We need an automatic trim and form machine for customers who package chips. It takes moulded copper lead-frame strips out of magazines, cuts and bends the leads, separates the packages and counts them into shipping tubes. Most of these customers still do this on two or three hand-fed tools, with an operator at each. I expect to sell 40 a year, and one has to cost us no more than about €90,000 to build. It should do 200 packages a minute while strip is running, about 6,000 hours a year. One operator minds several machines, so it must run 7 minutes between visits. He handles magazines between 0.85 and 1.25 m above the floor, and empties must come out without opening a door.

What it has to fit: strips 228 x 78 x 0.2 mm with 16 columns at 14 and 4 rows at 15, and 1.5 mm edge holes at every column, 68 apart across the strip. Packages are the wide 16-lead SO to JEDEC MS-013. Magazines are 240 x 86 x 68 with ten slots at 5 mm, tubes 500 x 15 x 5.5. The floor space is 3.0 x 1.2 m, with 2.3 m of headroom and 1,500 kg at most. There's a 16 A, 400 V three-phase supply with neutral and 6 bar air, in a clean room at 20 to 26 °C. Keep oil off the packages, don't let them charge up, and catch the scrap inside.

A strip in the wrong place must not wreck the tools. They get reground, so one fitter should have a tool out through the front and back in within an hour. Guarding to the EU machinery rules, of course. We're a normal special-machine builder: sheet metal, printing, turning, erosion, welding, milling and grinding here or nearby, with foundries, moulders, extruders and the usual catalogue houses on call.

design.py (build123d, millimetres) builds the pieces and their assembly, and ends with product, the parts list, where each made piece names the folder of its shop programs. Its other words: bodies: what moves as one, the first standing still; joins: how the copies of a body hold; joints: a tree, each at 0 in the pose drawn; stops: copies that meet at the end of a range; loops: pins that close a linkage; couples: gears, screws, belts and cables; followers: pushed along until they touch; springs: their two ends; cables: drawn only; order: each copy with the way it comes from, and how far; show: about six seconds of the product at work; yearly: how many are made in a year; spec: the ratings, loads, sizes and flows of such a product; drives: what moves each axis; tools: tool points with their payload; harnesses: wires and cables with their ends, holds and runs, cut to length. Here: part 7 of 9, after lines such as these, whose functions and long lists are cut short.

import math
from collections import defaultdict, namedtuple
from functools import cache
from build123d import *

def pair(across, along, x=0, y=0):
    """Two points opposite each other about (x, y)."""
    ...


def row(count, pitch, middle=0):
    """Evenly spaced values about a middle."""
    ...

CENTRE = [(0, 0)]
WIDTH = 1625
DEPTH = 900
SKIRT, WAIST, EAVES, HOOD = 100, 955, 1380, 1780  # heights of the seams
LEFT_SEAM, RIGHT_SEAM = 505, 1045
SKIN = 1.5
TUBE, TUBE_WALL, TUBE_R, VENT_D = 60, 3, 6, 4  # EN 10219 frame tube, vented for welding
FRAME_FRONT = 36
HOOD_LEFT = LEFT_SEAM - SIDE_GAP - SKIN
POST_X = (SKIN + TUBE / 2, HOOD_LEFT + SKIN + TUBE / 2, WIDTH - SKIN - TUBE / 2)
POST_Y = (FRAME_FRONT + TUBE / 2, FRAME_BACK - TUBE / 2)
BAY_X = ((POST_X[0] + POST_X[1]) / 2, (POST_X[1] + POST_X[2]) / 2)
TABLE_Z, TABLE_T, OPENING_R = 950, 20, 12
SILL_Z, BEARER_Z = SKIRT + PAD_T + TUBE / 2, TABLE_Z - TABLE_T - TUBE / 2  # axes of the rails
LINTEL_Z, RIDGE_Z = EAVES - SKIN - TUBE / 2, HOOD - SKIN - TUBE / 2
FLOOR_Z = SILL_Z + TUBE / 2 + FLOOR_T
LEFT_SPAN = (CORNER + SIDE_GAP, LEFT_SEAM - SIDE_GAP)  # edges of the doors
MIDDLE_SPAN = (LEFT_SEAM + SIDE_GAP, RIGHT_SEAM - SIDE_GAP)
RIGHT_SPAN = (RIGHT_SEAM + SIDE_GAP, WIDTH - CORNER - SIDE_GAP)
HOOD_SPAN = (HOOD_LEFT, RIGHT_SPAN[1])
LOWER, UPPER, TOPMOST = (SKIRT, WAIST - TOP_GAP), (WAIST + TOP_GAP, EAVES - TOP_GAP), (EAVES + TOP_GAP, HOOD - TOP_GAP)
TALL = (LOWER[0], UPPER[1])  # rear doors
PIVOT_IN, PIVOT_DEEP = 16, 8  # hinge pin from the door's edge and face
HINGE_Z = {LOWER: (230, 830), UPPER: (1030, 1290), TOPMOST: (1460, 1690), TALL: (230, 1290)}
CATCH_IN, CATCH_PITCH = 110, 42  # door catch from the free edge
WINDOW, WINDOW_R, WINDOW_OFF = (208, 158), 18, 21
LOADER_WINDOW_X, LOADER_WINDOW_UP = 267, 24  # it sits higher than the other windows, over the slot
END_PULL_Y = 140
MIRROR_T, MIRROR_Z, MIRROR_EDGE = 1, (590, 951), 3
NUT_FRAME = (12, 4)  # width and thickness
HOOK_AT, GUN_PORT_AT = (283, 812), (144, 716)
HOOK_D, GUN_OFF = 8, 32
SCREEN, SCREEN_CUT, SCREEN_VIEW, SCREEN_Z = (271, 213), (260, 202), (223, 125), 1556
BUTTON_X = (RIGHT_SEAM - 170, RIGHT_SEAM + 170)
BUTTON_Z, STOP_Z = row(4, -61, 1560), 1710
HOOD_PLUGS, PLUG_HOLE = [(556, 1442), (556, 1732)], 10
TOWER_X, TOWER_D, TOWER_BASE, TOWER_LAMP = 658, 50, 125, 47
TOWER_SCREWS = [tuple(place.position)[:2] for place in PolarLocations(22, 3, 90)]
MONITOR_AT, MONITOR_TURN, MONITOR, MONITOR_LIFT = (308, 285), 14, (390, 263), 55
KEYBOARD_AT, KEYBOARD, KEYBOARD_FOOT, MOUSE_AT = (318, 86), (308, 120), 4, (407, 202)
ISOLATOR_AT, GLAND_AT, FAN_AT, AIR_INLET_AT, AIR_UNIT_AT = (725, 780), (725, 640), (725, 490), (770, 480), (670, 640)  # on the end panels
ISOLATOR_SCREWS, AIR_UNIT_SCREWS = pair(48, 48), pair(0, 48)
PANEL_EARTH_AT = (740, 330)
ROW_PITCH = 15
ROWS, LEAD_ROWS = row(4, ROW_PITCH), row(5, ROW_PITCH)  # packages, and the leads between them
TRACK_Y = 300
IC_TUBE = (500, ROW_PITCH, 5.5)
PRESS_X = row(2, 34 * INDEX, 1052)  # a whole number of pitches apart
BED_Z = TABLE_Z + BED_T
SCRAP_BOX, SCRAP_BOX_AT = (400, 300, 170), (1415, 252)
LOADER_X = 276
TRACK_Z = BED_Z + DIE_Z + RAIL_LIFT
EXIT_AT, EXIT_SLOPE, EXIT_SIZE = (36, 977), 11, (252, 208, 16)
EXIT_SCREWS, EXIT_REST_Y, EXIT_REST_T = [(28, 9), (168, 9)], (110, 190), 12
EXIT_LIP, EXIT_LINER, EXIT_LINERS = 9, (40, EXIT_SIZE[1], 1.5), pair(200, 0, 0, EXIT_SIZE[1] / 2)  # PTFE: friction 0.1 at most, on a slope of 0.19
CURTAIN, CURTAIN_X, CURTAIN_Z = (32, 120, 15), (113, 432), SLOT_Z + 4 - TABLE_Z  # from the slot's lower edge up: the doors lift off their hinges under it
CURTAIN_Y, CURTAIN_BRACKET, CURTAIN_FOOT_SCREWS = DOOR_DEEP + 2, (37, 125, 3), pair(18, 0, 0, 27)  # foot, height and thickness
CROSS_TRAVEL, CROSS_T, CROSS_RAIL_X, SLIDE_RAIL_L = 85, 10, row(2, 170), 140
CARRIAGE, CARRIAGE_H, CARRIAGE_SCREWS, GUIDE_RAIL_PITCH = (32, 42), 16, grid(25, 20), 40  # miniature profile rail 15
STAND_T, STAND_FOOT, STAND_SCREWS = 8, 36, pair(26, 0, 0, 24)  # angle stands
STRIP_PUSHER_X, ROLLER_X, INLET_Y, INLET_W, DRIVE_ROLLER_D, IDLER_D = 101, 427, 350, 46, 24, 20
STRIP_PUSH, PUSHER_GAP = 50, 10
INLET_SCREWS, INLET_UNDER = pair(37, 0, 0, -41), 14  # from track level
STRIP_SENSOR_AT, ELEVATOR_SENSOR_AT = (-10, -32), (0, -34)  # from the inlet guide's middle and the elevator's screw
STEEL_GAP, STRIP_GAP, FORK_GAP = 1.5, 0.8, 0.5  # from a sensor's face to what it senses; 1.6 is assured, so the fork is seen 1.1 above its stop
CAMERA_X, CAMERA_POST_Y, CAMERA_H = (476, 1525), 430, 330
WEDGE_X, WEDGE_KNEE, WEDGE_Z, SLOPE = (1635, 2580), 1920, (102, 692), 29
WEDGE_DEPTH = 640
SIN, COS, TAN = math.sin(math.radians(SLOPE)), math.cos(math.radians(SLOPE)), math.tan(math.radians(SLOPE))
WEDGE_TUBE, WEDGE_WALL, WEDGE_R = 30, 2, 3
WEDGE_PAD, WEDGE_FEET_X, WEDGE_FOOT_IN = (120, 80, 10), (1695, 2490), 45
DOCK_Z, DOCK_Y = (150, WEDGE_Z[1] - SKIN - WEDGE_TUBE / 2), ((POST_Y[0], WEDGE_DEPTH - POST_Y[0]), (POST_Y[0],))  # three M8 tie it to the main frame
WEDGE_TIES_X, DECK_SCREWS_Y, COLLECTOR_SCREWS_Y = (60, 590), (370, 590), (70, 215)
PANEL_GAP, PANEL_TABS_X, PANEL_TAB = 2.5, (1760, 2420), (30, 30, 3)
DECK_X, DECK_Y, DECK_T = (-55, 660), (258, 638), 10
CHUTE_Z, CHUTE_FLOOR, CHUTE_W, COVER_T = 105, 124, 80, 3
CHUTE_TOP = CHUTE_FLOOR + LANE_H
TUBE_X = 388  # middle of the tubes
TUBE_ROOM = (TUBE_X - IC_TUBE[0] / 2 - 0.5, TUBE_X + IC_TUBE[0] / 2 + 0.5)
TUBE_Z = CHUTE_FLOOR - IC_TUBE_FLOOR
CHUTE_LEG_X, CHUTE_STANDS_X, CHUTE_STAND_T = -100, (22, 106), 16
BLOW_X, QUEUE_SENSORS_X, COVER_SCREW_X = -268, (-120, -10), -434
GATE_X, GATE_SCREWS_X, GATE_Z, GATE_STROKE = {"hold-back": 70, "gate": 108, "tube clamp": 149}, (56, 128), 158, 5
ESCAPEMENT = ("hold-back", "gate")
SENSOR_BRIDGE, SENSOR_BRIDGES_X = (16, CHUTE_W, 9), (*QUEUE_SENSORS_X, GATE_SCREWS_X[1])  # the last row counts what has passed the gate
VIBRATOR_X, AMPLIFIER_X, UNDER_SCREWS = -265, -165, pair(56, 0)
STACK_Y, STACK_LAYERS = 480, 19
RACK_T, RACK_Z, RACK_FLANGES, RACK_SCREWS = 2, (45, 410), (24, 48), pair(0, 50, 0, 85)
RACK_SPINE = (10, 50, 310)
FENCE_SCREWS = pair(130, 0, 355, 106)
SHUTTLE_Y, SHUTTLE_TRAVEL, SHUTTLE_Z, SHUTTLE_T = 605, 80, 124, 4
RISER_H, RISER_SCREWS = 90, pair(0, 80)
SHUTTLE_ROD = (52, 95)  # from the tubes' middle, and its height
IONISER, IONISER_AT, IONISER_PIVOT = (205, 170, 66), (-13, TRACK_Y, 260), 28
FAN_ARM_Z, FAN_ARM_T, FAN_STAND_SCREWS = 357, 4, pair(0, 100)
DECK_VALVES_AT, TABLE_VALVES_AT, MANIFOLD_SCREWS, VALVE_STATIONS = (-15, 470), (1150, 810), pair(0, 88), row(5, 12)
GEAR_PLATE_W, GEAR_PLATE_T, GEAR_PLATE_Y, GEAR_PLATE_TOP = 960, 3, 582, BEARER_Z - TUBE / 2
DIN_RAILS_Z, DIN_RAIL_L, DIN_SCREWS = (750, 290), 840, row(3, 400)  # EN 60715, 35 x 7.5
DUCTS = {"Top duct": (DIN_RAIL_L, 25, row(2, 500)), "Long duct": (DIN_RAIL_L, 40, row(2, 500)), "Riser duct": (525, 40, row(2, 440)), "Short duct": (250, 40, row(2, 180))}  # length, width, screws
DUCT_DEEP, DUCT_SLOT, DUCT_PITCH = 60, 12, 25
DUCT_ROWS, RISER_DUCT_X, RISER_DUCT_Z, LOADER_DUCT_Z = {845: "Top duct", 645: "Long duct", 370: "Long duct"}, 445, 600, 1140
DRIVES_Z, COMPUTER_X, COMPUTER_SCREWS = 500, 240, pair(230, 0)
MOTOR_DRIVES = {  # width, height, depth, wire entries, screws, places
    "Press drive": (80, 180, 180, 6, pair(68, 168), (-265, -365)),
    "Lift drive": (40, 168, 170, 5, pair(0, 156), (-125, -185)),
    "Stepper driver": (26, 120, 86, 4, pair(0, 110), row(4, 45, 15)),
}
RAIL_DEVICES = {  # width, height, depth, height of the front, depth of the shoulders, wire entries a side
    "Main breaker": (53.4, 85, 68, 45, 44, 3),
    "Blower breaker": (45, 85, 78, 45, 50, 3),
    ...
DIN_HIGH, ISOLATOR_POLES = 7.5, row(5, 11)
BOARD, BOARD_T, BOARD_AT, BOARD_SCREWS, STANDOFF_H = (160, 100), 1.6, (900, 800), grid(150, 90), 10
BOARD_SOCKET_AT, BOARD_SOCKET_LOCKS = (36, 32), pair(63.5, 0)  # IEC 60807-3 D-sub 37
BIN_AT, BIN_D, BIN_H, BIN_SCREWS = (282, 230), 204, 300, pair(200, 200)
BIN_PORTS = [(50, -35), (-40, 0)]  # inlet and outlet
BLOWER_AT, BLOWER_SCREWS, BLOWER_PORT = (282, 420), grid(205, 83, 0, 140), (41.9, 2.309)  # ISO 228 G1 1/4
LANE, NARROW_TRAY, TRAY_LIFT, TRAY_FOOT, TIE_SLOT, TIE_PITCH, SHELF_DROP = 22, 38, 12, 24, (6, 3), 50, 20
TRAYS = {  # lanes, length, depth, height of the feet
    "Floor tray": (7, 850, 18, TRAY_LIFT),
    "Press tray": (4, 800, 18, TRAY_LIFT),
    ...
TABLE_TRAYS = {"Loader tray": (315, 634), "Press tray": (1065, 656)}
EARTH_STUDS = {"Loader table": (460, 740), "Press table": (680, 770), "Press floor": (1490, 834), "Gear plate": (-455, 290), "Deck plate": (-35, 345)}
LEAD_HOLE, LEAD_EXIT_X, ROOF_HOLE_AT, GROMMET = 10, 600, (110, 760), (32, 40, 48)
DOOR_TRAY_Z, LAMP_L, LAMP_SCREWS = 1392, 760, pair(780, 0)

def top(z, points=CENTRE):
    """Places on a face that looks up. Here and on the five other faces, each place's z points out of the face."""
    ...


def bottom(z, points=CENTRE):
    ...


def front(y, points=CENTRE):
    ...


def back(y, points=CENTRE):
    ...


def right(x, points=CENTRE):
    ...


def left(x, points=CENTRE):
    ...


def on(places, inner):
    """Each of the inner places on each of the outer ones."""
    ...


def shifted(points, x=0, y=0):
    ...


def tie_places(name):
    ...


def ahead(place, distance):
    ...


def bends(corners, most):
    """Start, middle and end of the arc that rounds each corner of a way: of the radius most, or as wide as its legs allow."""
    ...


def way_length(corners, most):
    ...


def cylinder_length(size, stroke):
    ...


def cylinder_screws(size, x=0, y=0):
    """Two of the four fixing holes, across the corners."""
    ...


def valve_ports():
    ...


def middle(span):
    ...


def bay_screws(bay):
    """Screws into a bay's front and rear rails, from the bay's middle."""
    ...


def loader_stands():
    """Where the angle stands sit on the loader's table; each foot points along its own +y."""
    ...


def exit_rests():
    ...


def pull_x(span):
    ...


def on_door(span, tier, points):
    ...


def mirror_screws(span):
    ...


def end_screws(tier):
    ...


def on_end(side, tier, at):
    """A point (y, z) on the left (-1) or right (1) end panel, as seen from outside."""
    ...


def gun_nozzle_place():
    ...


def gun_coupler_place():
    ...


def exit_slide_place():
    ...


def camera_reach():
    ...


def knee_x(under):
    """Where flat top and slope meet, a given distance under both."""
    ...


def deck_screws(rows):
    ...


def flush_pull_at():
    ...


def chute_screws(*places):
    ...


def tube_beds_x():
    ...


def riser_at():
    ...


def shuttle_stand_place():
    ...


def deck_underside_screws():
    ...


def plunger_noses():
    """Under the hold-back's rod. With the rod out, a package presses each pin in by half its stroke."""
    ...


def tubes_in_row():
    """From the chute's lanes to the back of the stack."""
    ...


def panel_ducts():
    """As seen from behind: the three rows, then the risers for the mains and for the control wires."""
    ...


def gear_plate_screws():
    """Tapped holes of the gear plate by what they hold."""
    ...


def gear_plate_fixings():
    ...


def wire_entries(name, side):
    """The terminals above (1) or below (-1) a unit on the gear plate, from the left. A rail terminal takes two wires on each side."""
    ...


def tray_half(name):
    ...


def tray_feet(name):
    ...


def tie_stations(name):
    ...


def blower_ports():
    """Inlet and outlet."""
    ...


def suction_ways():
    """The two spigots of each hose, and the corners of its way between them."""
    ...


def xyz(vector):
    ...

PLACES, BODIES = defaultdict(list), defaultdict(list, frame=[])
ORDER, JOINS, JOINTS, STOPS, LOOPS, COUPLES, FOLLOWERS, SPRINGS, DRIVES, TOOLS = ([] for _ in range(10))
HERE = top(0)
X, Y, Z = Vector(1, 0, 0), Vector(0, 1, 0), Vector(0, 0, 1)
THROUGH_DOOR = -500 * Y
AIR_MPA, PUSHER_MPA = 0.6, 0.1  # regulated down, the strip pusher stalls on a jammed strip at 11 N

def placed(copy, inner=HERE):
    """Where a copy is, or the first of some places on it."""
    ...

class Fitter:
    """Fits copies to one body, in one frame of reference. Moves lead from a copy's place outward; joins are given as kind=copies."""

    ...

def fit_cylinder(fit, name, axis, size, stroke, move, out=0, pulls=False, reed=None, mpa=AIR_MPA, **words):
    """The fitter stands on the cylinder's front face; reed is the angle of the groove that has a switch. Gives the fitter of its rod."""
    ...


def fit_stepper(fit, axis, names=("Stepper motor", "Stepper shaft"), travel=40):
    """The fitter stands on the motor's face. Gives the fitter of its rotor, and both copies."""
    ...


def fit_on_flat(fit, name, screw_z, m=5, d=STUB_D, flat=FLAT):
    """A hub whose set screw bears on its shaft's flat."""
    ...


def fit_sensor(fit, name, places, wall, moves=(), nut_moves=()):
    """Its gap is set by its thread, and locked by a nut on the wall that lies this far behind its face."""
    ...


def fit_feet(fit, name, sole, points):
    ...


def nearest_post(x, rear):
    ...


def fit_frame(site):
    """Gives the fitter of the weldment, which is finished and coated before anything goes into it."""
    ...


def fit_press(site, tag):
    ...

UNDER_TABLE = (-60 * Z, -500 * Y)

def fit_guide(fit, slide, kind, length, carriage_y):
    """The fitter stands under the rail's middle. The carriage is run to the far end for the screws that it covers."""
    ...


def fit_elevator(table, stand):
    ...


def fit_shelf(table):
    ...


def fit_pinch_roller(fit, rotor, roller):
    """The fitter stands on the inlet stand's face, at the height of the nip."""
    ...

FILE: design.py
def fit_loader(table):
    stands = {name: table.at([place]) for name, place in loader_stands().items()}
    level = TRACK_Z - TABLE_Z
    stand = stands["Inlet stand"]
    inlet = stand.group("inlet", 60 * Z)
    inlet.put("Inlet stand")
    rotor, motor = fit_stepper(inlet.at(front(STAND_T, [(0, level - DRIVE_ROLLER_D / 2)])), "inlet roller")
    roller = fit_on_flat(rotor.at(top(STAND_T + 1)), "Drive roller", 5, 3, 5, 0.5)
    rotor.drive(motor, 0.4, 0.5, 1800)
    fit_pinch_roller(inlet.at(top(level)), rotor, roller)
    inlet.put("Inlet guide", top(level, [(0, TRACK_Y - INLET_Y)]), -60 * Y)
    inlet.screws(4, 16, back(STAND_T, shifted(INLET_SCREWS, 0, level)))
    fit_sensor(inlet, "All-metal sensor", bottom(level - STRIP_GAP, shifted([STRIP_SENSOR_AT], 0, TRACK_Y - INLET_Y)), INLET_UNDER - STRIP_GAP)
    stand.screws(5, 20, top(STAND_T, STAND_SCREWS))

    fit_elevator(table, stands["Motor stand"])
    stand = stands["Strip pusher stand"]
    pusher = stand.group("strip pusher", 60 * Z)
    pusher.put("Strip pusher stand")
    rod = fit_cylinder(pusher.at(front(STAND_T, [(0, level)])), "Strip pusher cylinder", "strip pusher", 12, STRIP_PUSH, -60 * Z, reed=0, mpa=PUSHER_MPA,
                       after={"strip": STRIP_PUSH - PUSHER_GAP})
    pusher.screws(4, 10, front(4, cylinder_screws(12, 0, level)))
    rod.put("Strip pusher pin")
    stand.screws(5, 20, top(STAND_T, STAND_SCREWS))

    chute = table.group("exit slide", 10 * Z, -300 * Y)
    slide = chute.at([Pos(LOADER_X, 0) * exit_slide_place()])
    slide.put("Exit liner", top(0, EXIT_LINERS), glue=slide.put("Exit slide"))
    for side, face, rest in zip((-1, 1), (right, left), exit_rests()):
        chute.put("Exit rest", top(0, [rest]), side * 30 * X)
        slide.screws(4, 10, face(side * (EXIT_SIZE[0] / 2 - SKIN), EXIT_SCREWS), "Button")
    table.screws(5, 30, bottom(-TABLE_T, [(x, y) for x, _ in exit_rests() for y in EXIT_REST_Y]), then=UNDER_TABLE)
    fit_shelf(table)
    for kind, x, side in zip(("sender", "receiver"), CURTAIN_X, (-1, 1)):
        site = table.at(top(0, [(x, CURTAIN_Y)]))
        site.put(f"Light curtain {kind}", HERE, -200 * Y)
        site.screws(5, 12, top(CURTAIN_BRACKET[2], CURTAIN_FOOT_SCREWS), then=[31 * side * X, -200 * Y])


def fit_camera(site, name):
    fit = site.group(name, 5 * Z, 200 * Y)
    fit.put("Camera post")
    arm = fit.at(top(CAMERA_H))
    arm.put("Camera arm", HERE, -30 * Y)
    arm.screws(5, 16, back(STAND_T, pair(0, 16)))
    arm.at(top(0, [(0, TRACK_Y - CAMERA_POST_Y)])).unit(["Camera", "Ring light"], -60 * Y)
    arm.screws(3, 10, back(6 - camera_reach(), pair(20, 0)))
    site.screws(5, 20, top(STAND_T, STAND_SCREWS))


# ---------------------------------------------------------------- Assembly: tube loader
DECK = [Pos(WEDGE_KNEE, 0, WEDGE_Z[1]) * Rot(0, SLOPE, 0)]


def fit_wedge(fit, machine):
    """The wedge slides in level, and its feet are let down until the chute lies on its ledge. Shims, nuts and side panels follow."""
    half = WEDGE_TUBE / 2
    start, low, high = WEDGE_X[0] + SKIN, WEDGE_Z[0] + half, WEDGE_Z[1] - SKIN - half
    tall_x, low_x, upright = start + half, WEDGE_X[1] - SKIN - half, Rot(0, -90, 0)
    sides, ties = [], [[], [], [], []]
    for y in (half, WEDGE_DEPTH - half):
        sill = fit.put("Wedge sill", [Pos(start, y, low)], 60 * Y, weld=ties[0])
        posts = [fit.put(f"Wedge {name} post", [Pos(x, y, low + half) * upright], 60 * Y, weld=sill + more) for name, x, more in (("tall", tall_x, ties[3]), ("low", low_x, []))]
        rail = fit.put("Wedge top rail", [Pos(start, y, high)], 60 * Y, weld=posts[0] + ties[1])
        slope = fit.put("Wedge slope rail", [Pos(knee_x(SKIN + half), y, high) * Rot(0, SLOPE, 0)], 60 * Y, weld=rail + posts[1] + ties[2])
        sides.append((sill, rail, slope, posts))
        if y == half:
            ties = [fit.put("Wedge tie", [Pos(low_x, 0, low)], 60 * Y, weld=sill),
                    fit.put("Upper docking tie", [Pos(tall_x, 0, DOCK_Z[1])], 60 * Y, weld=rail) + fit.put("Wedge tie", [Pos(WEDGE_KNEE + CHUTE_LEG_X / COS, 0, high)], 60 * Y, weld=rail),
                    fit.put("Deck tie", on(DECK, top(-SKIN, [(x, 0) for x in WEDGE_TIES_X])), 60 * Y, weld=slope),
                    fit.put("Lower docking tie", [Pos(tall_x, 0, DOCK_Z[0])], 60 * Y, weld=posts[0])]
    fit.put("Wedge skin", [Pos(WEDGE_KNEE, 0, WEDGE_Z[1])], 60 * X + 60 * Z, weld=[copy for _, rail, slope, posts in sides for copy in rail + slope + posts[1]])
    fit.put("Wedge end sheet", left(WEDGE_X[0], [(WEDGE_DEPTH / 2, middle(WEDGE_Z) - SKIN / 2)]), weld=[posts[0][0] for *_, posts in sides])
    for z, places, inward in zip(DOCK_Z, DOCK_Y, (Z, -Z)):
        machine.put("Docking shim", left(WEDGE_X[0], [(y, z) for y in places]), 40 * Z, -700 * Y)
        machine.put("Flange nut M8", right(start + WEDGE_WALL, [(y, z) for y in places]), 44 * X, 60 * inward, -700 * Y)
    for (sill, rail, *_), rear in zip(sides, (0, 1)):
        out, face = (1, back) if rear else (-1, front)
        foot_y, panel_y = (rear * WEDGE_DEPTH - out * inset for inset in (WEDGE_FOOT_IN, WEDGE_R))
        for name, x, foot in zip(("foot", "corner"), WEDGE_FEET_X, ("Wedge foot", "Wedge corner foot")):
            fit.at(top(WEDGE_Z[0], [(x, foot_y)]), 180 * rear).put(f"Wedge {name} plate", HERE, -40 * Z, weld=sill)
            fit_feet(fit, foot, "Wedge foot sole", [(x, foot_y)])
        magnets = []
        for x, z, tube in [(x, low + WEDGE_TUBE, sill) for x in PANEL_TABS_X] + [(PANEL_TABS_X[0], high - WEDGE_TUBE, rail)]:
            tab = fit.at(face(panel_y - out * (SKIN + 5), [(x, z)]))
            magnets += tab.put("Panel magnet", glue=tab.put("Panel tab", weld=tube))
        panel = machine.at(front(panel_y - rear * SKIN, [(WEDGE_KNEE, WEDGE_Z[1])]))
        sheet = panel.put("Wedge side panel", HERE, -out * 60 * Z, magnet=magnets)
        pull = bottom(-SKIN) if rear else HERE
        panel.at(top(0, [flush_pull_at()]), 90 - SLOPE).put("Flush pull", pull, snap=sheet)

def fit_shuttle(deck):
    riser = deck.at(top(DECK_T, [riser_at()]))
    shuttle = deck.at(top(DECK_T + RISER_H + CARRIAGE_H, [(TUBE_X, SHUTTLE_Y)])).of("tube shuttle")
    fit_guide(riser.at(top(RISER_H)), shuttle, "Slide", SLIDE_RAIL_L, SHUTTLE_TRAVEL / 2)
    shuttle.put("Shuttle block")
    stand, level = deck.at([shuttle_stand_place()]), SHUTTLE_ROD[1] - DECK_T
    bench = stand.group("shuttle drive", 120 * Z)
    bench.put("Shuttle stand")
    fit_cylinder(bench.at(front(-cylinder_length(20, SHUTTLE_TRAVEL), [(0, level)])), "Shuttle cylinder", shuttle.body, 20, SHUTTLE_TRAVEL, 60 * Y, SHUTTLE_TRAVEL, pulls=True, reed=0,
                 after={"tube row": len(ROWS) * ROW_PITCH})
    bench.screws(4, 10, back(STAND_T - 4, cylinder_screws(20, 0, level)))
    stand.screws(5, 16, top(STAND_T, STAND_SCREWS))
    shuttle.screws(6, 30, back(CARRIAGE[1] / 2 - 20, [(SHUTTLE_ROD[0], level - RISER_H - CARRIAGE_H)]))
    blade = deck.of(shuttle.body).at(top(SHUTTLE_Z, [(TUBE_X, SHUTTLE_Y)]))
    blade.put("Shuttle plate")
    blade.screws(3, 16, top(SHUTTLE_T, CARRIAGE_SCREWS))


def fit_chute(site):
    fit = site.group("chute", 60 * Z)
    fit.put("Chute", top(CHUTE_Z))
    fit.put("Chute leg", top(CHUTE_Z, [(CHUTE_LEG_X, 0)]), -60 * Z)
    fit.screws(4, 30, top(CHUTE_TOP - 5, chute_screws(CHUTE_LEG_X)))
    for name, x in (("Chute vibrator", VIBRATOR_X), ("Fibre amplifier", AMPLIFIER_X)):
        under = fit.at(bottom(CHUTE_Z, [(x, 0)]))
        under.put(name)
        under.screws(4, 16, top(8, UNDER_SCREWS))
    fit.at(bottom(CHUTE_Z, [(VIBRATOR_X, 0)])).put("Air fitting", front(-12, [(0, 24)]))
    site.screws(4, 30, top(CHUTE_TOP - 5, chute_screws(*CHUTE_STANDS_X)))
    site.put("Chute cover", top(CHUTE_TOP))
    cover = site.at(top(CHUTE_TOP + COVER_T))
    cover.screws(4, 10, top(0, chute_screws(COVER_SCREW_X)))
    cover.put("Blow block", top(0, [(BLOW_X, 0)]))
    cover.put("Air fitting", top(18, [(BLOW_X, 0)]))
    cover.put("Sensor bridge", top(0, [(x, 0) for x in SENSOR_BRIDGES_X]))
    cover.screws(4, 20, top(9, chute_screws(BLOW_X, *QUEUE_SENSORS_X)))
    cover.put("Fibre head", top(0, [(x, y) for x in SENSOR_BRIDGES_X for y in ROWS]))
    gates = site.group("gates", 60 * Z)
    gates.put("Gate bridge", top(CHUTE_TOP + COVER_T))
    for (axis, x), name in zip(GATE_X.items(), ("Holdback bar", "Gate comb", "Tube clamp comb")):
        rod = fit_cylinder(gates.at(bottom(GATE_Z, [(x, 0)])), "Gate cylinder", axis, 12, GATE_STROKE, -60 * Z, out=GATE_STROKE * (axis == "gate"), reed=90 if axis in ESCAPEMENT else None)
        gates.screws(4, 10, bottom(GATE_Z - 4, cylinder_screws(12, x)))
        rod.put(name, bottom(0), 40 * Z)
        rod.screws(3, 16, top(11))
        if axis == "hold-back":
            rod.at(bottom(0)).put("Spring plunger", plunger_noses())
    cover.screws(4, 30, top(19, chute_screws(*GATE_SCREWS_X)))


def fit_tube_loader(machine):
    fit = machine.group("tube loader", 300 * X)
    fit_wedge(fit, machine)
    site = fit.at(DECK)
    site.put("Tube collector")
    site.screws(5, 8, top(SKIN, deck_screws(COLLECTOR_SCREWS_Y)), "Button")
    deck = site.group("deck", 150 * Z)
    deck.put("Deck plate")
    deck.put("Chute stand", top(DECK_T, [(x, TRACK_Y) for x in CHUTE_STANDS_X]))
    deck.put("Tube bed", top(DECK_T, [(x, 0) for x in tube_beds_x()]))
    deck.put("Shuttle riser", top(DECK_T, [riser_at()]))
    deck.screws(5, 16, bottom(5.5, deck_underside_screws()))
    fit_valves(deck.at(top(DECK_T, [DECK_VALVES_AT])))
    deck.put("Earth stud", top(DECK_T, [EARTH_STUDS["Deck plate"]]))
    site.screws(5, 20, top(DECK_T, deck_screws(DECK_SCREWS_Y)))
    fit_shuttle(site)
    fit_chute(site.at(top(0, [(0, TRACK_Y)])))
    for name, x, face, side in zip(("Upper", "Lower"), TUBE_ROOM, (left, right), (-1, 1)):
        rack = site.at(top(0, [(x, STACK_Y)]))
        bench = rack.group(f"{name.lower()} rack", 150 * Z)
        channel = bench.put(f"{name} tube rack")
        bench.put("Rack spine", top(0, [(side * (RACK_T + RACK_SPINE[0] / 2), 0)]), side * 60 * X, weld=channel)
        if side < 0:
            bench.put("Ioniser arm", top(FAN_ARM_Z, [(-RACK_T, 0)]), -60 * X, weld=channel)
        rack.screws(6, 25, face(side * (RACK_T + RACK_SPINE[0]), RACK_SCREWS))
    fence = site.at(right(TUBE_ROOM[1]))
    fence.put("Tube fence", HERE, 100 * Y)
    fence.screws(5, 12, top(COVER_T, FENCE_SCREWS))
    tubes = site.joint("tube row", "slide", -Y, (0, tubes_in_row() * ROW_PITCH), comes_out=True, lifts_off=True)
    tubes.put("Tube row", top(TUBE_Z, [(TUBE_X, (TRACK_Y + STACK_Y) / 2)]), -520 * Y)
    site.joint("tube stack", "slide", span=(0, RACK_Z[1] - TUBE_Z), loose=True).put("Tube stack", top(TUBE_Z + IC_TUBE[2], [(TUBE_X, STACK_Y)]), 320 * Z)
    site.at([Pos(*IONISER_AT)]).unit(["Ioniser stand", "Ioniser", "Ioniser grille"], -300 * Y)
    site.screws(5, 8, top(FAN_ARM_Z + FAN_ARM_T, shifted(FAN_STAND_SCREWS, IONISER_AT[0] + IONISER_PIVOT, TRACK_Y)), "Button")


# ---------------------------------------------------------------- Assembly: electrics, air and extraction
def numbered(stem, last, first=1):
    return " ".join(f"{stem}_{k}" for k in range(first, last + 1))


def phases(word):
    return f"L1_{word} L2_{word} L3_{word}"


BUTTONS = ("START HOME JOG STOP", "TRIM_ONCE FORM_ONCE LOAD CLEAR")  # left and right column, from the top
STEPPERS = ("INLET", "CROSS", "ELEVATOR", "PUSHER")
POWER_RAIL = [  # each unit with the nets at its terminals above and below, from the left
    ("Main breaker", phases("IN"), "L1 L2 L3"),
    ("Contactor", "L1 L2 L3 RESET SAFE_1", f"{phases('HALF')} MIRROR GND"),
    ("Contactor", f"{phases('HALF')} MIRROR SAFE_2", f"{phases('SAFE')} FEEDBACK GND"),
    ("Blower breaker", "L1 L2 L3", phases("GUARDED")),
    ("Contactor", f"{phases('GUARDED')} - BLOWER_ON", f"{phases('BLOWER')} - GND"),
    ("Branch breaker", "L1 N", "L1_SUPPLY N_SUPPLY"),
    ("Branch breaker", "L2_SAFE N", "L2_LIFT N_LIFT"),
    ("Branch breaker", "L3 N", "L3_AUX N_AUX"),
    ("Power supply", "24V - - GND PE", "L1_SUPPLY N_SUPPLY PE"),  # IEC 60204-1: its second 0 V terminal is earthed
    ("Fuse module", "24V - - - - - GND", "24V_STEP 24V_SERVO 24V_PC 24V_PLC 24V_SAFETY 24V_IN 24V_DOOR 24V_DECK"),
    ("Safety relay", "24V_SAFETY SAFE_1 SAFE_2 AIR_ON GUARDS_SHUT 24V_STEP 24V_SERVO CURTAIN_1 CURTAIN_2", "GND FEEDBACK GUARD_A_0 GUARD_A_12 GUARD_B_0 GUARD_B_12 24V_STEP_SAFE 24V_BRAKE"),
    ("Controller", f"24V_PLC GND {' '.join(BUTTONS)} GUARDS_SHUT", " ".join(f"{axis}_STEP {axis}_DIR" for axis in STEPPERS) + " BLOWER_ON RESET"),
    ("Plug-in module", "", ""),
    ("Controller module", "24V_PLC GND RED YELLOW GREEN BUZZER START_LAMP", f"{numbered('FIBRE', 12)} TRIM_EXIT FORM_EXIT HOLD_BACK GATE"),
]
TERMINAL_RAIL = [  # each block with the nets of its terminals; those of one net are bridged, and the earth terminals clamp on the rail
    ("Earth block", 10 * "PE "),
    ("Terminal block", f"L1 L1 - L2 L2 - L3 L3 - N N - {phases('BLOWER')} PE L3_AUX N_AUX PE L3_AUX N_AUX PE"),
    ("Terminal block", " ".join(f"GUARD_A_{k} GUARD_B_{k}" for k in range(12))),
    ("Terminal block", f"{11 * 'GND '} 24V_DECK {numbered('FIBRE', 12)}"),
    ("Terminal block", f"AIR_ON GND 24V_IN RED YELLOW GREEN BUZZER GND 24V_DOOR {BUTTONS[0]} START_LAMP LAMP GND 24V_DOOR {BUTTONS[1]} GUARD_A_11 GUARD_B_11 GUARD_A_12 GUARD_B_12"),
    ("Sensor block", "24V_SAFETY GND CURTAIN_1 CURTAIN_2 24V_IN TRIM_EXIT FORM_EXIT GND 24V_DECK HOLD_BACK GATE"),
]
SAFE_STOP = "SAFE_1 SAFE_2 24V_BRAKE"  # both channels of safe torque off, and the supply that holds the brake open
DRIVE_NETS = {
    "Press drive": 2 * [f"{phases('SAFE')} PE 24V_SERVO GND {SAFE_STOP}"],
    "Lift drive": 2 * [f"L2_LIFT N_LIFT PE 24V_SERVO GND {SAFE_STOP}"],
    "Stepper driver": [f"24V_STEP_SAFE GND {axis}_STEP {axis}_DIR" for axis in STEPPERS],
    "Vision computer": ["24V_PC GND"],
}
PANEL = back(GEAR_PLATE_Y, [(BAY_X[1], 0)])
Terminal = namedtuple("Terminal", "net copy side pin place")
TERMINALS = []


def list_terminals(copy, *sides):
    """Terminals are numbered from the left: odd above, even below."""
    for side, nets in zip((1, -1), sides):
        for k, (net, entry) in enumerate(zip(nets, wire_entries(copy.rsplit("-", 1)[0], side))):
            if net != "-":
                TERMINALS.append(Terminal(net, copy, side, str(2 * k + 1 + (side < 0)), placed(copy, [entry])))


def fit_valves(fit):
    fit.put("Valve manifold")
    fit.screws(4, 30, top(22, MANIFOLD_SCREWS))


def fit_duct(fit, name):
    fit.put(name)
    fit.screws(4, 6, top(2, [(x, 0) for x in DUCTS[name][2]]), "Button", sunk=2 * DUCT_DEEP)


def fit_gear_plate(site):
    bench = site.group("gear plate", -1100 * X)
    plate = bench.put("Gear plate")
    bench.put("Plate tray", [Pos(-100, z, -GEAR_PLATE_T - tray_half("Plate tray")) * Rot(-90, 0, 0) for z in (320, 690)], -60 * Z, weld=plate)
    for flange in gear_plate_fixings():
        site.screws(6, 10, flange, "Button", then=[400 * Z], sunk=30)
    site.put("Earth stud", top(0, [EARTH_STUDS["Gear plate"]]))
    for z, units, gap in zip(DIN_RAILS_Z, (POWER_RAIL, TERMINAL_RAIL), (6, 20)):
        rail = site.put("Mounting rail", top(0, [(0, z)]))
        site.screws(4, 6, top(1, [(x, z) for x in DIN_SCREWS]), "Button")
        edge, devices = 10 - DIN_RAIL_L / 2, []
        for name, *nets in units:
            devices += site.add(name, top(DIN_HIGH, [(edge + RAIL_DEVICES[name][0] / 2, z)]), snap=rail)
            sides = [side.split() for side in nets] if units is POWER_RAIL else 2 * [[net for net in nets[0].split() for _ in range(2)]]
            list_terminals(devices[-1], *sides)
            edge += RAIL_DEVICES[name][0] + gap
        site.step(devices, 300 * Z)
    for name, nets in DRIVE_NETS.items():
        places = MOTOR_DRIVES[name][-1] if name in MOTOR_DRIVES else [COMPUTER_X]
        for copy, supply in zip(site.put(name, top(0, [(x, DRIVES_Z) for x in places]), 300 * Z), nets):
            list_terminals(copy, supply.split())
    site.screws(4, 10, on(gear_plate_screws()["drives"], top(4)))
    for name, place in panel_ducts():
        fit_duct(site.at([place]), name)


def fit_services(fit):
    fit_gear_plate(fit.at(PANEL))
    fit_duct(fit.at(right(POST_X[0] + TUBE / 2, [(POST_Y[1], LOADER_DUCT_Z)]), 90), "Short duct")
    for name, at in TABLE_TRAYS.items():
        tray = fit.at(top(TABLE_Z + SKIN, [at]))
        tray.put(name, top(TRAY_LIFT))
        tray.screws(6, 10, top(0, tray_feet(name)), "Button")
    fit.put("Earth stud", [Pos(*EARTH_STUDS[name], z) for name, z in (("Press floor", FLOOR_Z), ("Loader table", TABLE_Z), ("Press table", TABLE_Z))])
    lamp = fit.at(bottom(LINTEL_Z - TUBE / 2, [(BAY_X[1], POST_Y[0])]))
    lamp.put("Work lamp")
    lamp.screws(4, 6, top(2, LAMP_SCREWS), "Button")
    fit_valves(fit.at(top(TABLE_Z, [TABLE_VALVES_AT])))
    board = fit.at(top(TABLE_Z, [BOARD_AT]))
    board.put("Board standoff", top(0, BOARD_SCREWS))
    board.put("Interface board", top(STANDOFF_H))
    board.screws(3, 8, top(STANDOFF_H + BOARD_T, BOARD_SCREWS))

    blower = fit.at(top(FLOOR_Z, [BLOWER_AT]))
    blower.put("Scrap blower", HERE, 10 * Z, -700 * Y)
    blower.screws(6, 20, top(8, BLOWER_SCREWS))
    blower.put("Hose tail", blower_ports()[:1])
    floor = fit.at(top(FLOOR_Z, [BIN_AT]))
    scrap_bin = floor.group("scrap bin", 10 * Z, -400 * Y)
    shell = scrap_bin.put("Bin shell", top(COVER_T), weld=scrap_bin.put("Bin base"))
    cap = scrap_bin.at(top(COVER_T + BIN_H)).group("bin lid", 140 * Z)
    lid = cap.put("Bin lid", rests=shell)
    cap.put("Hose spigot", top(16, BIN_PORTS), press=lid)
    cap.put("Bin filter", top(-4, BIN_PORTS[-1:]), -30 * Z, press=lid)
    floor.screws_round(6, 10, top(COVER_T, BIN_SCREWS), "Button")
    fit.put("Scrap box", top(FLOOR_Z, [SCRAP_BOX_AT]), 5 * Z, -70 * X, THROUGH_DOOR, rests=["Press floor-1"])
    for name, (spigots, _) in suction_ways().items():
        fit.thread_in(name, press=spigots)


# ---------------------------------------------------------------- Assembly: panels, doors and controls
def fit_window(fit, sheet, x, up=0):
    fit.put("Window pane", top(-SKIN, [(x, up)]), -40 * Z, glue=sheet)


def fit_pull(fit, sheet, x, plain=False):
    fit.at(top(0, [(x, 0)]), 180 * (x < 0)).unit(["Plain door pull"] if plain else ["Door pull cup", "Door pull rim"], snap=sheet)


def fit_through(fit, name, nut, face=0):
    """A fitting that a ring nut holds in the sheet."""
    fitting = fit.put(name, top(face))
    fit.put(nut, top(-SKIN), -30 * Z)
    return fitting


def fit_end_panel(fit, name, face, x, tier):
    """Gives a fitter on the panel's face, and the panel."""
    site = fit.at(face(x, [(DEPTH / 2, middle(tier))]))
    bench = site if tier == TOPMOST else site.group(f"{name.lower()} panel", 120 * Z)
    sheet = bench.put(f"{name} panel")
    site.screws(5, 8, top(0, end_screws(tier)), "Button")
    if tier == UPPER:
        fit_window(bench, sheet, 0)
    return bench, sheet


def fit_panels(fit):
    """All but the panel round the chute, which follows the tube loader."""
    ends = (("Lower left", left, 0, LOWER), ("Upper left", left, 0, UPPER), ("Hood left", left, HOOD_LEFT, TOPMOST), ("Lower right", right, WIDTH, LOWER), ("Hood right", right, WIDTH, TOPMOST))
    panels = {end[0]: fit_end_panel(fit, *end) for end in ends}
    fit_pull(*panels["Upper left"], DEPTH / 2 - END_PULL_Y, plain=True)
    air, mains = panels["Lower left"][0], panels["Lower right"][0]
    fit_through(air.at(top(0, [on_end(-1, LOWER, AIR_INLET_AT)])), "Bulkhead elbow", "Bulkhead nut")
    service = air.at(top(0, [on_end(-1, LOWER, AIR_UNIT_AT)]))
    service.put("Air service unit", [Pos(0, 0, -SKIN) * Rot(0, 180, 0)])
    service.screws(5, 8, top(0, AIR_UNIT_SCREWS), "Button")
    fit_through(mains.at(top(0, [on_end(1, LOWER, GLAND_AT)])), "Mains gland", "Gland nut")
    mains.put("Cabinet fan", top(0, [on_end(1, LOWER, FAN_AT)]), 90 * Z, snap=panels["Lower right"][1])
    mains.put("Panel earth stud", bottom(-SKIN, [on_end(1, LOWER, PANEL_EARTH_AT)]), weld=panels["Lower right"][1])
    isolator = mains.at(top(0, [on_end(1, LOWER, ISOLATOR_AT)]))
    isolator.put("Isolator", HERE, -30 * Z)
    isolator.put("Isolator handle")
    isolator.screws(4, 10, top(4, ISOLATOR_SCREWS), "Button")
    roofs = []
    for bay, (name, z) in enumerate((("Loader", EAVES), ("Hood", HOOD))):
        site = fit.at(top(z, [(BAY_X[bay], DEPTH / 2)]))
        roofs += site.put(f"{name} roof", HERE, 60 * Z - 10 * X)
        site.screws(6, 10, top(0, bay_screws(bay)), "Button")
    fit.put("Grommet", top(EAVES, [ROOF_HOLE_AT]), snap=roofs[:1])
    tower = fit.at(top(HOOD, [(TOWER_X, POST_Y[0])]))
    lamps = [copy for k, colour in enumerate(("Green", "Yellow", "Red")) for copy in tower.add(f"{colour} tower lamp", top(TOWER_BASE + k * TOWER_LAMP))]
    tower.step(tower.add("Tower base") + lamps, 60 * Z)
    tower.screws_round(4, 10, top(5, TOWER_SCREWS), "Button")
    fit.at(top(EAVES, [MONITOR_AT]), MONITOR_TURN).unit(["Monitor", "Monitor screen"], 420 * Z, rests=roofs[:1])
    fit.put("Keyboard", top(EAVES + KEYBOARD_FOOT, [KEYBOARD_AT]), rests=roofs[:1])
    fit.put("Mouse", top(EAVES, [MOUSE_AT]), rests=roofs[:1])


def hang_door(fit, weldment, axis, name, span, tier, hinged, rear=False, upside_down=False):
    """Hinged is the edge of the span that carries the hinges, 0 or 1. Gives a fitter on the door's face, and the door."""
    side, face, skin, inward = 1 - 2 * hinged, back if rear else front, DEPTH * rear, 1 - 2 * rear
    hand = side * inward
    hinge = "Left hinge" if hand > 0 else "Right hinge"
    pivot = fit.at(top(0, [(span[hinged] + side * PIVOT_IN, skin + inward * PIVOT_DEEP)]), 180 * rear)
    pins = [Pos(0, 0, z) for z in HINGE_Z[tier]]
    arms = Fitter(weldment.steps, pivot.frame).put(hinge, pins, -60 * Y, weld=nearest_post(span[hinged], rear))
    rail = fit.at(face(skin + inward * FRAME_FRONT, [(span[1 - hinged] - side * CATCH_IN, {LOWER: BEARER_Z, TOPMOST: RIDGE_Z}.get(tier, LINTEL_Z))]))
    catch = rail.put("Door catch")
    rail.screws(4, 10, top(3, pair(CATCH_PITCH, 0)), "Button")
    door = fit.of(axis).group(axis, 14 * Z, -inward * 120 * Y).at(face(skin, [(middle(span), middle(tier))]), 180 * upside_down)
    sheet = door.put(name)
    Fitter(door.steps, pivot.frame, axis).put(f"{hinge} knuckle", pins, 40 * Y, weld=sheet)
    pivot.joint(axis, "hinge", -hand * Z, (0, 90), lifts_off=True, holds_by=catch + sheet)
    STOPS.append({"joint": axis, "at": 90, "between": sheet + arms[:1]})
    return door, sheet


def fit_air_gun(door):
    hook_at, port_at = on_door(LEFT_SPAN, LOWER, [HOOK_AT, GUN_PORT_AT])
    hook = door.put("Gun hook", top(MIRROR_T, [hook_at]))
    door.screws(5, 8, bottom(-SKIN, [hook_at]), "Button")
    elbow = fit_through(door.at(top(0, [port_at])), "Bulkhead elbow", "Bulkhead nut", MIRROR_T)
    gun = door.at(top(MIRROR_T + GUN_OFF, [hook_at]))
    coupler = gun.add("Air gun coupler", [gun_coupler_place()])
    gun.step(gun.add("Air gun", linked=hook) + gun.add("Air gun nozzle", [gun_nozzle_place()]) + coupler, 4 * Y, 60 * Z)
    door.thread_in("Coiled hose", top(MIRROR_T, [port_at]), press=elbow + coupler)


def fit_controls(door, sheet):
    def spot(x, z):
        return door.at(top(0, on_door(HOOD_SPAN, TOPMOST, [(x, z)])))

    spot(RIGHT_SEAM, DOOR_TRAY_Z).put("Rail tray", [Pos(0, 0, -SKIN - tray_half("Rail tray")) * Rot(-90, 0, 0)], -60 * Z, weld=sheet)
    screen = spot(RIGHT_SEAM, SCREEN_Z)
    housing = screen.add("Touch panel")
    screen.step(housing + screen.add("Touch panel screen", glue=housing), 60 * Z)
    for turn in (0, 180):
        screen.at(HERE, turn).put("Touch panel clamp", top(0, pair(0, 120, (SCREEN_CUT[0] - 1) / 2)), 20 * X, clamp=housing)
    spot(BUTTON_X[0], STOP_Z).put("Lamp switch", snap=sheet)
    spot(BUTTON_X[0], STOP_Z).put("Switch legend", glue=sheet)
    door.put("Hole plug", top(0, on_door(HOOD_SPAN, TOPMOST, HOOD_PLUGS)), snap=sheet)
    colours = (("Lit", "Green", "Green", "Red"), ("Green", "Green", "Green", "Yellow"))
    buttons = [("Button", f"{colour} button", x, z) for x, column in zip(BUTTON_X, colours) for colour, z in zip(column, BUTTON_Z)]
    for kind, cap, x, z in buttons + [("Stop", "Stop mushroom", BUTTON_X[1], STOP_Z)]:
        button = spot(x, z)
        button.put("Legend plate")
        button.at(top(1)).unit([f"{kind} barrel", cap])
        button.put(f"{kind} contacts", top(-SKIN), -30 * Z)


def fit_doors(fit, weldment):
    spans = (LEFT_SPAN, MIDDLE_SPAN, RIGHT_SPAN)
    for place, span, hinged in zip(("left", "middle", "right"), spans, (0, 0, 1)):
        door, sheet = hang_door(fit, weldment, f"lower {place} door", f"Lower {place} door", span, LOWER, hinged)
        door.put("Left nut frame" if span == LEFT_SPAN else "Nut frame", top(-SKIN - NUT_FRAME[1]), -60 * Z, weld=sheet)
        fit_pull(door, sheet, (1 - 2 * hinged) * pull_x(span))
        door.put("Left mirror panel" if span == LEFT_SPAN else "Mirror panel")
        door.screws(4, 6, top(MIRROR_T, mirror_screws(span)), "Button")
        if span == LEFT_SPAN:
            fit_air_gun(door)
    for bay, name, span, hinged in zip(("loader", "trim", "form"), ("Loader door", "Press door", "Press door"), spans, (0, 0, 1)):
        door, sheet = hang_door(fit, weldment, f"{bay} door", name, span, UPPER, hinged, upside_down=hinged)
        fit_pull(door, sheet, pull_x(span))
        fit_window(door, sheet, *((LOADER_WINDOW_X - middle(span), LOADER_WINDOW_UP) if span == LEFT_SPAN else (WINDOW_OFF, 0)))
    fit_controls(*hang_door(fit, weldment, "hood door", "Hood door", HOOD_SPAN, TOPMOST, 1))
    for place, span, hinged, vent in zip(("left", "middle", "right"), spans, (0, 0, 1), (False, True, True)):
        door, sheet = hang_door(fit, weldment, f"rear {place} door", "Rear door" if vent else "Rear loader door", span, TALL, hinged, True, not hinged)
        fit_pull(door, sheet, pull_x(span), plain=True)
        if vent:
            door.put("Cabinet outlet", HERE, 90 * Z, snap=sheet)
    fit_pull(*hang_door(fit, weldment, "rear hood door", "Rear hood door", HOOD_SPAN, TOPMOST, 1, True), pull_x(HOOD_SPAN), plain=True)


def fit_machine():
    fit = Fitter()
    weldment = fit_frame(fit)
    for tag, x in zip(("trim", "form"), PRESS_X):
        fit_press(fit.at(top(BED_Z, [(x, TRACK_Y)])), tag)
    fit_loader(fit.at(top(TABLE_Z)))
    for name, x in zip(("inlet camera", "outlet camera"), CAMERA_X):
        fit_camera(fit.at(top(TABLE_Z, [(x, CAMERA_POST_Y)])), name)
    fit_services(fit)
    fit_panels(fit)
    for name in DUCTS:
        fit.put(f"{name} cover", PLACES[name], 10 * PLACES[name][0].z_axis.direction, 300 * Y)
    fit_doors(fit, weldment)
    fit_tube_loader(fit)
    fit_end_panel(fit, "Upper right", right, WIDTH, UPPER)


# ---------------------------------------------------------------- Wiring and air lines: looms, plugs and ties
Cable = namedtuple("Cable", "kind d")
MAINS_CORD, BLOWER_CABLE, SMALL_CORD, SUPPLY_PAIR = Cable("5x2.5 cable", 10.6), Cable("4x1.5 cable", 8), Cable("3x0.75 cable", 5.7), Cable("2x0.5 cable", 5)
PRESS_CABLE, LIFT_CABLE = Cable("6x1.5 screened cable", 10), Cable("6x0.75 screened robot cable", 8.1)
ENCODER_CABLE, STEPPER_CABLE = Cable("6x0.14 screened robot cable", 5), Cable("4x0.34 screened robot cable", 5.7)
SENSOR_LEAD, REED_LEAD, CATCH_LEAD, LAMP_LEAD = Cable("3x0.14 robot cable", 3.5), Cable("2x0.14 robot cable", 2.8), Cable("4x0.14 cable", 3.9), Cable("2x0.25 cable", 4)
TOWER_CABLE, VALVE_CABLE, BUTTON_CABLE, AMPLIFIER_CABLE = Cable("5x0.34 cable", 5.6), Cable("6x0.25 cable", 5.6), Cable("10x0.34 cable", 7.4), Cable("14x0.14 cable", 6.1)
ETHERNET, VIDEO_CABLE, USB_LEAD, SYSTEM_CABLE = Cable("Cat6 cable", 5.5), Cable("HDMI cable", 6), Cable("USB cable", 3.5), Cable("37x0.14 screened cable", 10)
FIBRE, AIR_TUBE, AIR_HOSE = Cable("black plastic fibre", 2.2), Cable("black PU hose 4x2.5", 4), Cable("black PU hose 8x5", 8)
EARTH_WIRE_D, LOOM_BEND, DUCT_BEND = 3.7, 90, 22
PLUG_LENGTH = {"ferrule": 5, "spring": 2, "ring": 11, "spade": 12, "M8": 30, "M12": 40, "M17": 52, "M23": 64, "RJ45": 22, "USB-A": 24, "HDMI": 30, "C13": 44, "D-sub": 34, "pluggable": 10, "JST": 2.8}
CORE_COLOURS = ["brown", "black", "grey", "white", "red", "violet", "pink", "orange", "yellow", "green"]
PLAIN, THREADED = {"dressed": True}, {"fitted_in_place": True}
LAID_AFTER, LOOMS = "Blower hose-1", []

# An end, a tie or a breakout: its words for the harness, where its run starts, the way it points, and the side on which a tied bundle lies.
Spot = namedtuple("Spot", "name words at way up", defaults=[Vector()])


def fitted_with(copy):
    """The copy or group that brings this copy into the machine, and the number of that step."""
    for number, step in enumerate(ORDER):
        if any(copy in inner["put"] for inner in step.get("steps", ())):
            return fitted_with(f"@{step['group']}")
        if copy in step.get("put", ()):
            return copy, number


def when(copy):
    """Looms are laid before the panels go on; what comes later is connected once it is in place, but a door catch just before."""
    carrier, number = fitted_with(copy)
    return {"after": carrier} if number > fitted_with(LAID_AFTER)[1] and "catch" not in copy else {}


def plug(name, copy, by, places, **words):
    """Plugs that are wired on site go on after their cable is laid."""
    place = placed(copy, places)
    out, words = place.z_axis.direction, words | (THREADED if by.split()[0] in ("pluggable", "RJ45") else {})
    words = {"on": copy, "by": by, "at": xyz(place.position), "out": xyz(out), "row": xyz(place.x_axis.direction)} | when(copy) | words
    return Spot(name, words, ahead(place, PLUG_LENGTH.get(by.split()[0], 0)), out)


def wire_ends(name, copy, pins, by="ferrule"):
    """Pins gives each terminal's place in the machine."""
    at, out = sum((place.position for place in pins.values()), Vector()) / len(pins), next(iter(pins.values())).z_axis.direction
    words = {"on": copy, "by": by, "at": xyz(at), "out": xyz(out), "pins": {number: xyz(place.position) for number, place in pins.items()}} | THREADED | when(copy)
    return Spot(name, words, at + out * PLUG_LENGTH[by.split()[0]], out)


def field_terminals(name, block_copy, nets):
    """Takes the free entries under a terminal block that lie closest together."""
    free = [terminal for terminal in TERMINALS if terminal.copy == block_copy and terminal.side < 0]
    choices = [[terminal for terminal in free if terminal.net == net] for net in nets.split()]
    anchor = int(min(choices, key=len)[0].pin)
    taken = [min(choice, key=lambda terminal: abs(int(terminal.pin) - anchor)) for choice in choices]
    for terminal in taken:
        TERMINALS.remove(terminal)
    return wire_ends(f"{name} terminals", block_copy, {terminal.pin: terminal.place for terminal in taken})


def board_plug(ref):
    inputs = [(x, y) for y in (-35, -13) for x in row(8, 16)]
    x, y, z = {1: (-61, 41, 23.5), 2: (*BOARD_SOCKET_AT, 42), 3: (-32, 6, 19), 4: (32, 6, 19)}.get(ref) or (*inputs[ref - 11], 19)
    words = {"board": "Interface board-1", "ref": f"J{ref}"} | ({"by": "D-sub 37"} if ref == 2 else THREADED | {"keyed": "coding pins and a marker sleeve"})
    return Spot(f"J{ref}", words, placed("Interface board-1", [Pos(x, y, z)]).position, Z)


def fitting(name, number):
    """The three in the form die get their tubes on the bench."""
    copy = f"Air fitting-{number}"
    return plug(name, copy, "fitting", top(16), **({"after": copy} if number <= 3 else {}))


def valve(manifold, port):
    return plug(f"valve {port // 2 + 1}{'AB'[port % 2]}", f"Valve manifold-{manifold}", "fitting", valve_ports()[port:])


def earth_ring(name, number, heading, stud="Earth stud"):
    return plug(f"{name} earth", f"{stud}-{number}", "ring M5", [Pos(0, 0, 6) * Rot(0, 0, heading + 180) * Rot(0, -90, 0)])


def loose(name, at, along, **words):
    """A breakout, the end of a sheath, or a gland."""
    return Spot(name, words | {"at": xyz(at), "along": xyz(along)}, Vector(at), along)


def tie(copy, number, inner):
    """The bundle lies on the inner place's z = 0, along its x."""
    place = placed(copy, [inner])
    along = place.x_axis.direction
    return Spot(f"{copy} tie {number}", {"tie": copy} | when(copy), place.position, along * math.copysign(1, along.dot(X + Y + Z)), place.z_axis.direction)


def wall_tie(copy, x, y, heading):
    """On the inner face of a cheek or pedestal."""
    return tie(copy, 1 + (y > 0), bottom(0, [(x, y)])[0] * Rot(0, 0, heading))


def plate_tie(copy, number, z, under=False, origin=CENTRE):
    return tie(copy, number + 1, top(z, origin)[0] * tie_places(copy.rsplit("-", 1)[0])[number] * Rot(180 * under, 0, 0))

class Loom:
    """A harness. A way leads from one spot to another: a number beside a spot is a straight lead from it, a point is a corner, and a dict changes coordinates of the last corner."""

    def __init__(self, name):
        self.name, self.spots, self.ways, self.lanes, self.members, self.wires, self.cables = name, {}, [], defaultdict(set), [], [], []
        LOOMS.append(self)

    def lane(self, tray, number=0):
        """Lanes count from the front. Gives a function for the tie nearest to a coordinate along the tray."""

        def nearest(coordinate):
            ties = self.ties(tray, number)
            station = min(range(len(ties)), key=lambda k: abs(ties[k].at.dot(ties[k].way) - coordinate))
            self.lanes[tray, number].add(station)
            return ties[station]

        return nearest

    @staticmethod
    @cache
    def ties(tray, number):
        name = tray.rsplit("-", 1)[0]
        y = sorted(row(TRAYS[name][0], LANE), key=lambda v: placed(tray, [Pos(0, v)]).position.Y)[number]
        ties = [tie(tray, k + 1, Pos(x, y)) for k, x in enumerate(tie_stations(name))]
        return [spot for spot in ties if "riser" not in name or all(abs(spot.at.Z - z) > TUBE / 2 for z in (BEARER_Z, LINTEL_Z, RIDGE_Z))]  # a cross rail closes the slots before it

    def run(self, *way, **words):
        """Gives the spot that it starts from."""
        self.spots |= {spot.name: spot for spot in (way[0], way[-1])}
        self.ways.append((way, words))
        return way[0]

    def wire(self, net, a, a_pin, b, b_pin, size, amps=0):
        self.wires.append([net, f"{a.name}.{a_pin}", f"{b.name}.{b_pin}", size] + [amps] * bool(amps))

    def earth(self, ring_end, terminal):
        self.wire("PE", ring_end, "1", terminal, *terminal.words["pins"], "2.5 mm2 green-yellow")
        self.members.append((ring_end.name, terminal.name, EARTH_WIRE_D))

    def cable(self, cable, a, b, nets="", amps=0.05):
        """The nets go to the pins of both ends in their order; a dash skips a pin."""
        nets, cores = nets.split(), []
        pins = [end.words.get("pins") or map(str, range(1, len(nets) + 1)) for end in (a, b)]
        for k, (net, *numbers) in enumerate(zip(nets, *pins)):
            stripe, base = divmod(k, len(CORE_COLOURS))
            colour = {"PE": "green-yellow", "N": "blue", "GND": "blue"}.get(net.split("_")[0]) or CORE_COLOURS[base] + f"-{CORE_COLOURS[base - 2 - stripe]}" * bool(stripe)
            cores += [[net, *numbers, colour] + [amps] * (net != "PE")] * (net != "-")
        self.cables.append(cable._asdict() | {"from": a.name, "to": b.name} | ({"cores": cores} if cores else {}))
        self.members.append((a.name, b.name, cable.d))

    def path(self, start, goal, behind=None):
        """The names of the spots from one to another."""
        if start == goal:
            return [goal]
        for way, _ in self.ways:
            for here, there in ((way[0].name, way[-1].name), (way[-1].name, way[0].name)):
                if here == start and there != behind and (rest := self.path(there, goal, start)):
                    return [start] + rest
        return []

    def corners(self, way, at, leads):
        """A run without a given lead leaves its spot straight for a third of the way to the next corner."""

        def lead(spot, given, toward):
            reach = (toward - at[spot.name]).dot(spot.way)
            two_sided = "tie" in spot.words or "along" in spot.words
            length = math.copysign(max(abs(reach) / 3, 25), reach) if two_sided else max(reach / 3, 25)
            return [at[spot.name] + spot.way * (given or length)] if given or leads else []

        start, *between, stop = way
        first, last = (between.pop(k) if between and isinstance(between[k], (int, float)) else 0 for k in (0, -1))
        points = [at[start.name]] + lead(start, first, Vector(between[0]) if between and not isinstance(between[0], dict) else at[stop.name])
        for corner in between:
            points.append(Vector(*(dict(zip("xyz", points[-1])) | corner).values()) if isinstance(corner, dict) else Vector(corner))
        points += lead(stop, last, points[-1] if between else points[0]) + [at[stop.name]]
        return points[:1] + [b for a, b in zip(points, points[1:]) if (b - a).length > 1]

    def sheet(self):
        """Joins the ties of each lane, lifts each bundle by its radius off what it is tied to, and cuts each free run to the length of its way."""
        for (tray, number), used in self.lanes.items():
            ties = [self.ties(tray, number)[k] for k in sorted(used | set(range(min(used), max(used), 3)))]
            for a, b in zip(ties, ties[1:]):
                lead = (b.at - a.at).dot(a.way) / 4
                if TRAYS[tray.rsplit("-", 1)[0]][3]:
                    self.run(a, b, **{"in": tray})
                else:
                    self.run(a, lead, -lead, b)
        squares, passing = defaultdict(float), defaultdict(set)
        for k, (a, b, d) in enumerate(self.members):
            for name in self.path(a, b):
                squares[name] += d**2
                passing[name].add(k)
        thickest = {name: max((d for *_, d in self.members if d**2 == area), default=1.2 * math.sqrt(area)) for name, area in squares.items()}
        at = {name: spot.at + spot.up * (thickest.get(name, 0) / 2 + 0.1) for name, spot in self.spots.items()}
        ends, holds, runs = {}, {}, []
        for name, spot in self.spots.items():
            is_end = "out" in spot.words or "board" in spot.words or spot.words.get("by") == "strip"
            (ends if is_end else holds)[name] = spot.words | ({"at": xyz(at[name]), "along": xyz(spot.way)} if "tie" in spot.words else {})
        for way, words in self.ways:
            free = not words.keys() & {"in", "dressed"}
            corners, most = self.corners(way, at, free), LOOM_BEND if free else DUCT_BEND
            points = corners[1:-1] if "dressed" in words else [point for arc in bends(corners, most) for point in arc]
            points = [b for a, b in zip([corners[0]] + points, points) if min((b - a).length, (b - corners[-1]).length) > 2]
            length = math.ceil(way_length(corners, most)) * free
            tied = {"cover": "ties"} if length > 200 and len(passing[way[0].name] & passing[way[-1].name]) > 3 else {}
            runs.append({"via": [way[0].name, length, *[[round(value, 1) for value in point] for point in points], way[-1].name]} | tied | words)
        return {"name": self.name, "after": LAID_AFTER, "ends": ends, "holds": holds, "runs": runs, "wires": self.wires, "cables": self.cables}


# ---------------------------------------------------------------- Wiring: gear plate
EARTH_BLOCK, SENSOR_BLOCK, MAINS_BLOCK, GUARD_BLOCK, DECK_BLOCK, DOOR_BLOCK = ["Earth block-1", "Sensor block-1"] + [f"Terminal block-{k}" for k in (1, 2, 3, 4)]
NET_SIZES = {  # by a mains net's last word or a 24 V net's whole name: mm2, to suit the breaker before it, and amps
    "SUPPLY": (1.5, 2.4), "LIFT": (1.5, 4), "AUX": (1.5, 0.4), "GUARDED": (1.5, 1.2), "BLOWER": (1.5, 1.2),
    "24V": (4, 13), "24V_STEP": (1, 5), "24V_STEP_SAFE": (1, 5), "24V_SERVO": (1, 4), "24V_BRAKE": (1, 2.2), "24V_PC": (0.75, 2.5),
}
MAINS_SIZE, CONTROL_SIZE = (2.5, 8), (0.5, 0.5)


def is_mains(net):
    return net.split("_")[0] in ("L1", "L2", "L3", "N", "PE")


def net_size(net):
    return NET_SIZES.get(net.split("_")[-1], MAINS_SIZE) if is_mains(net) else NET_SIZES.get(net, CONTROL_SIZE)
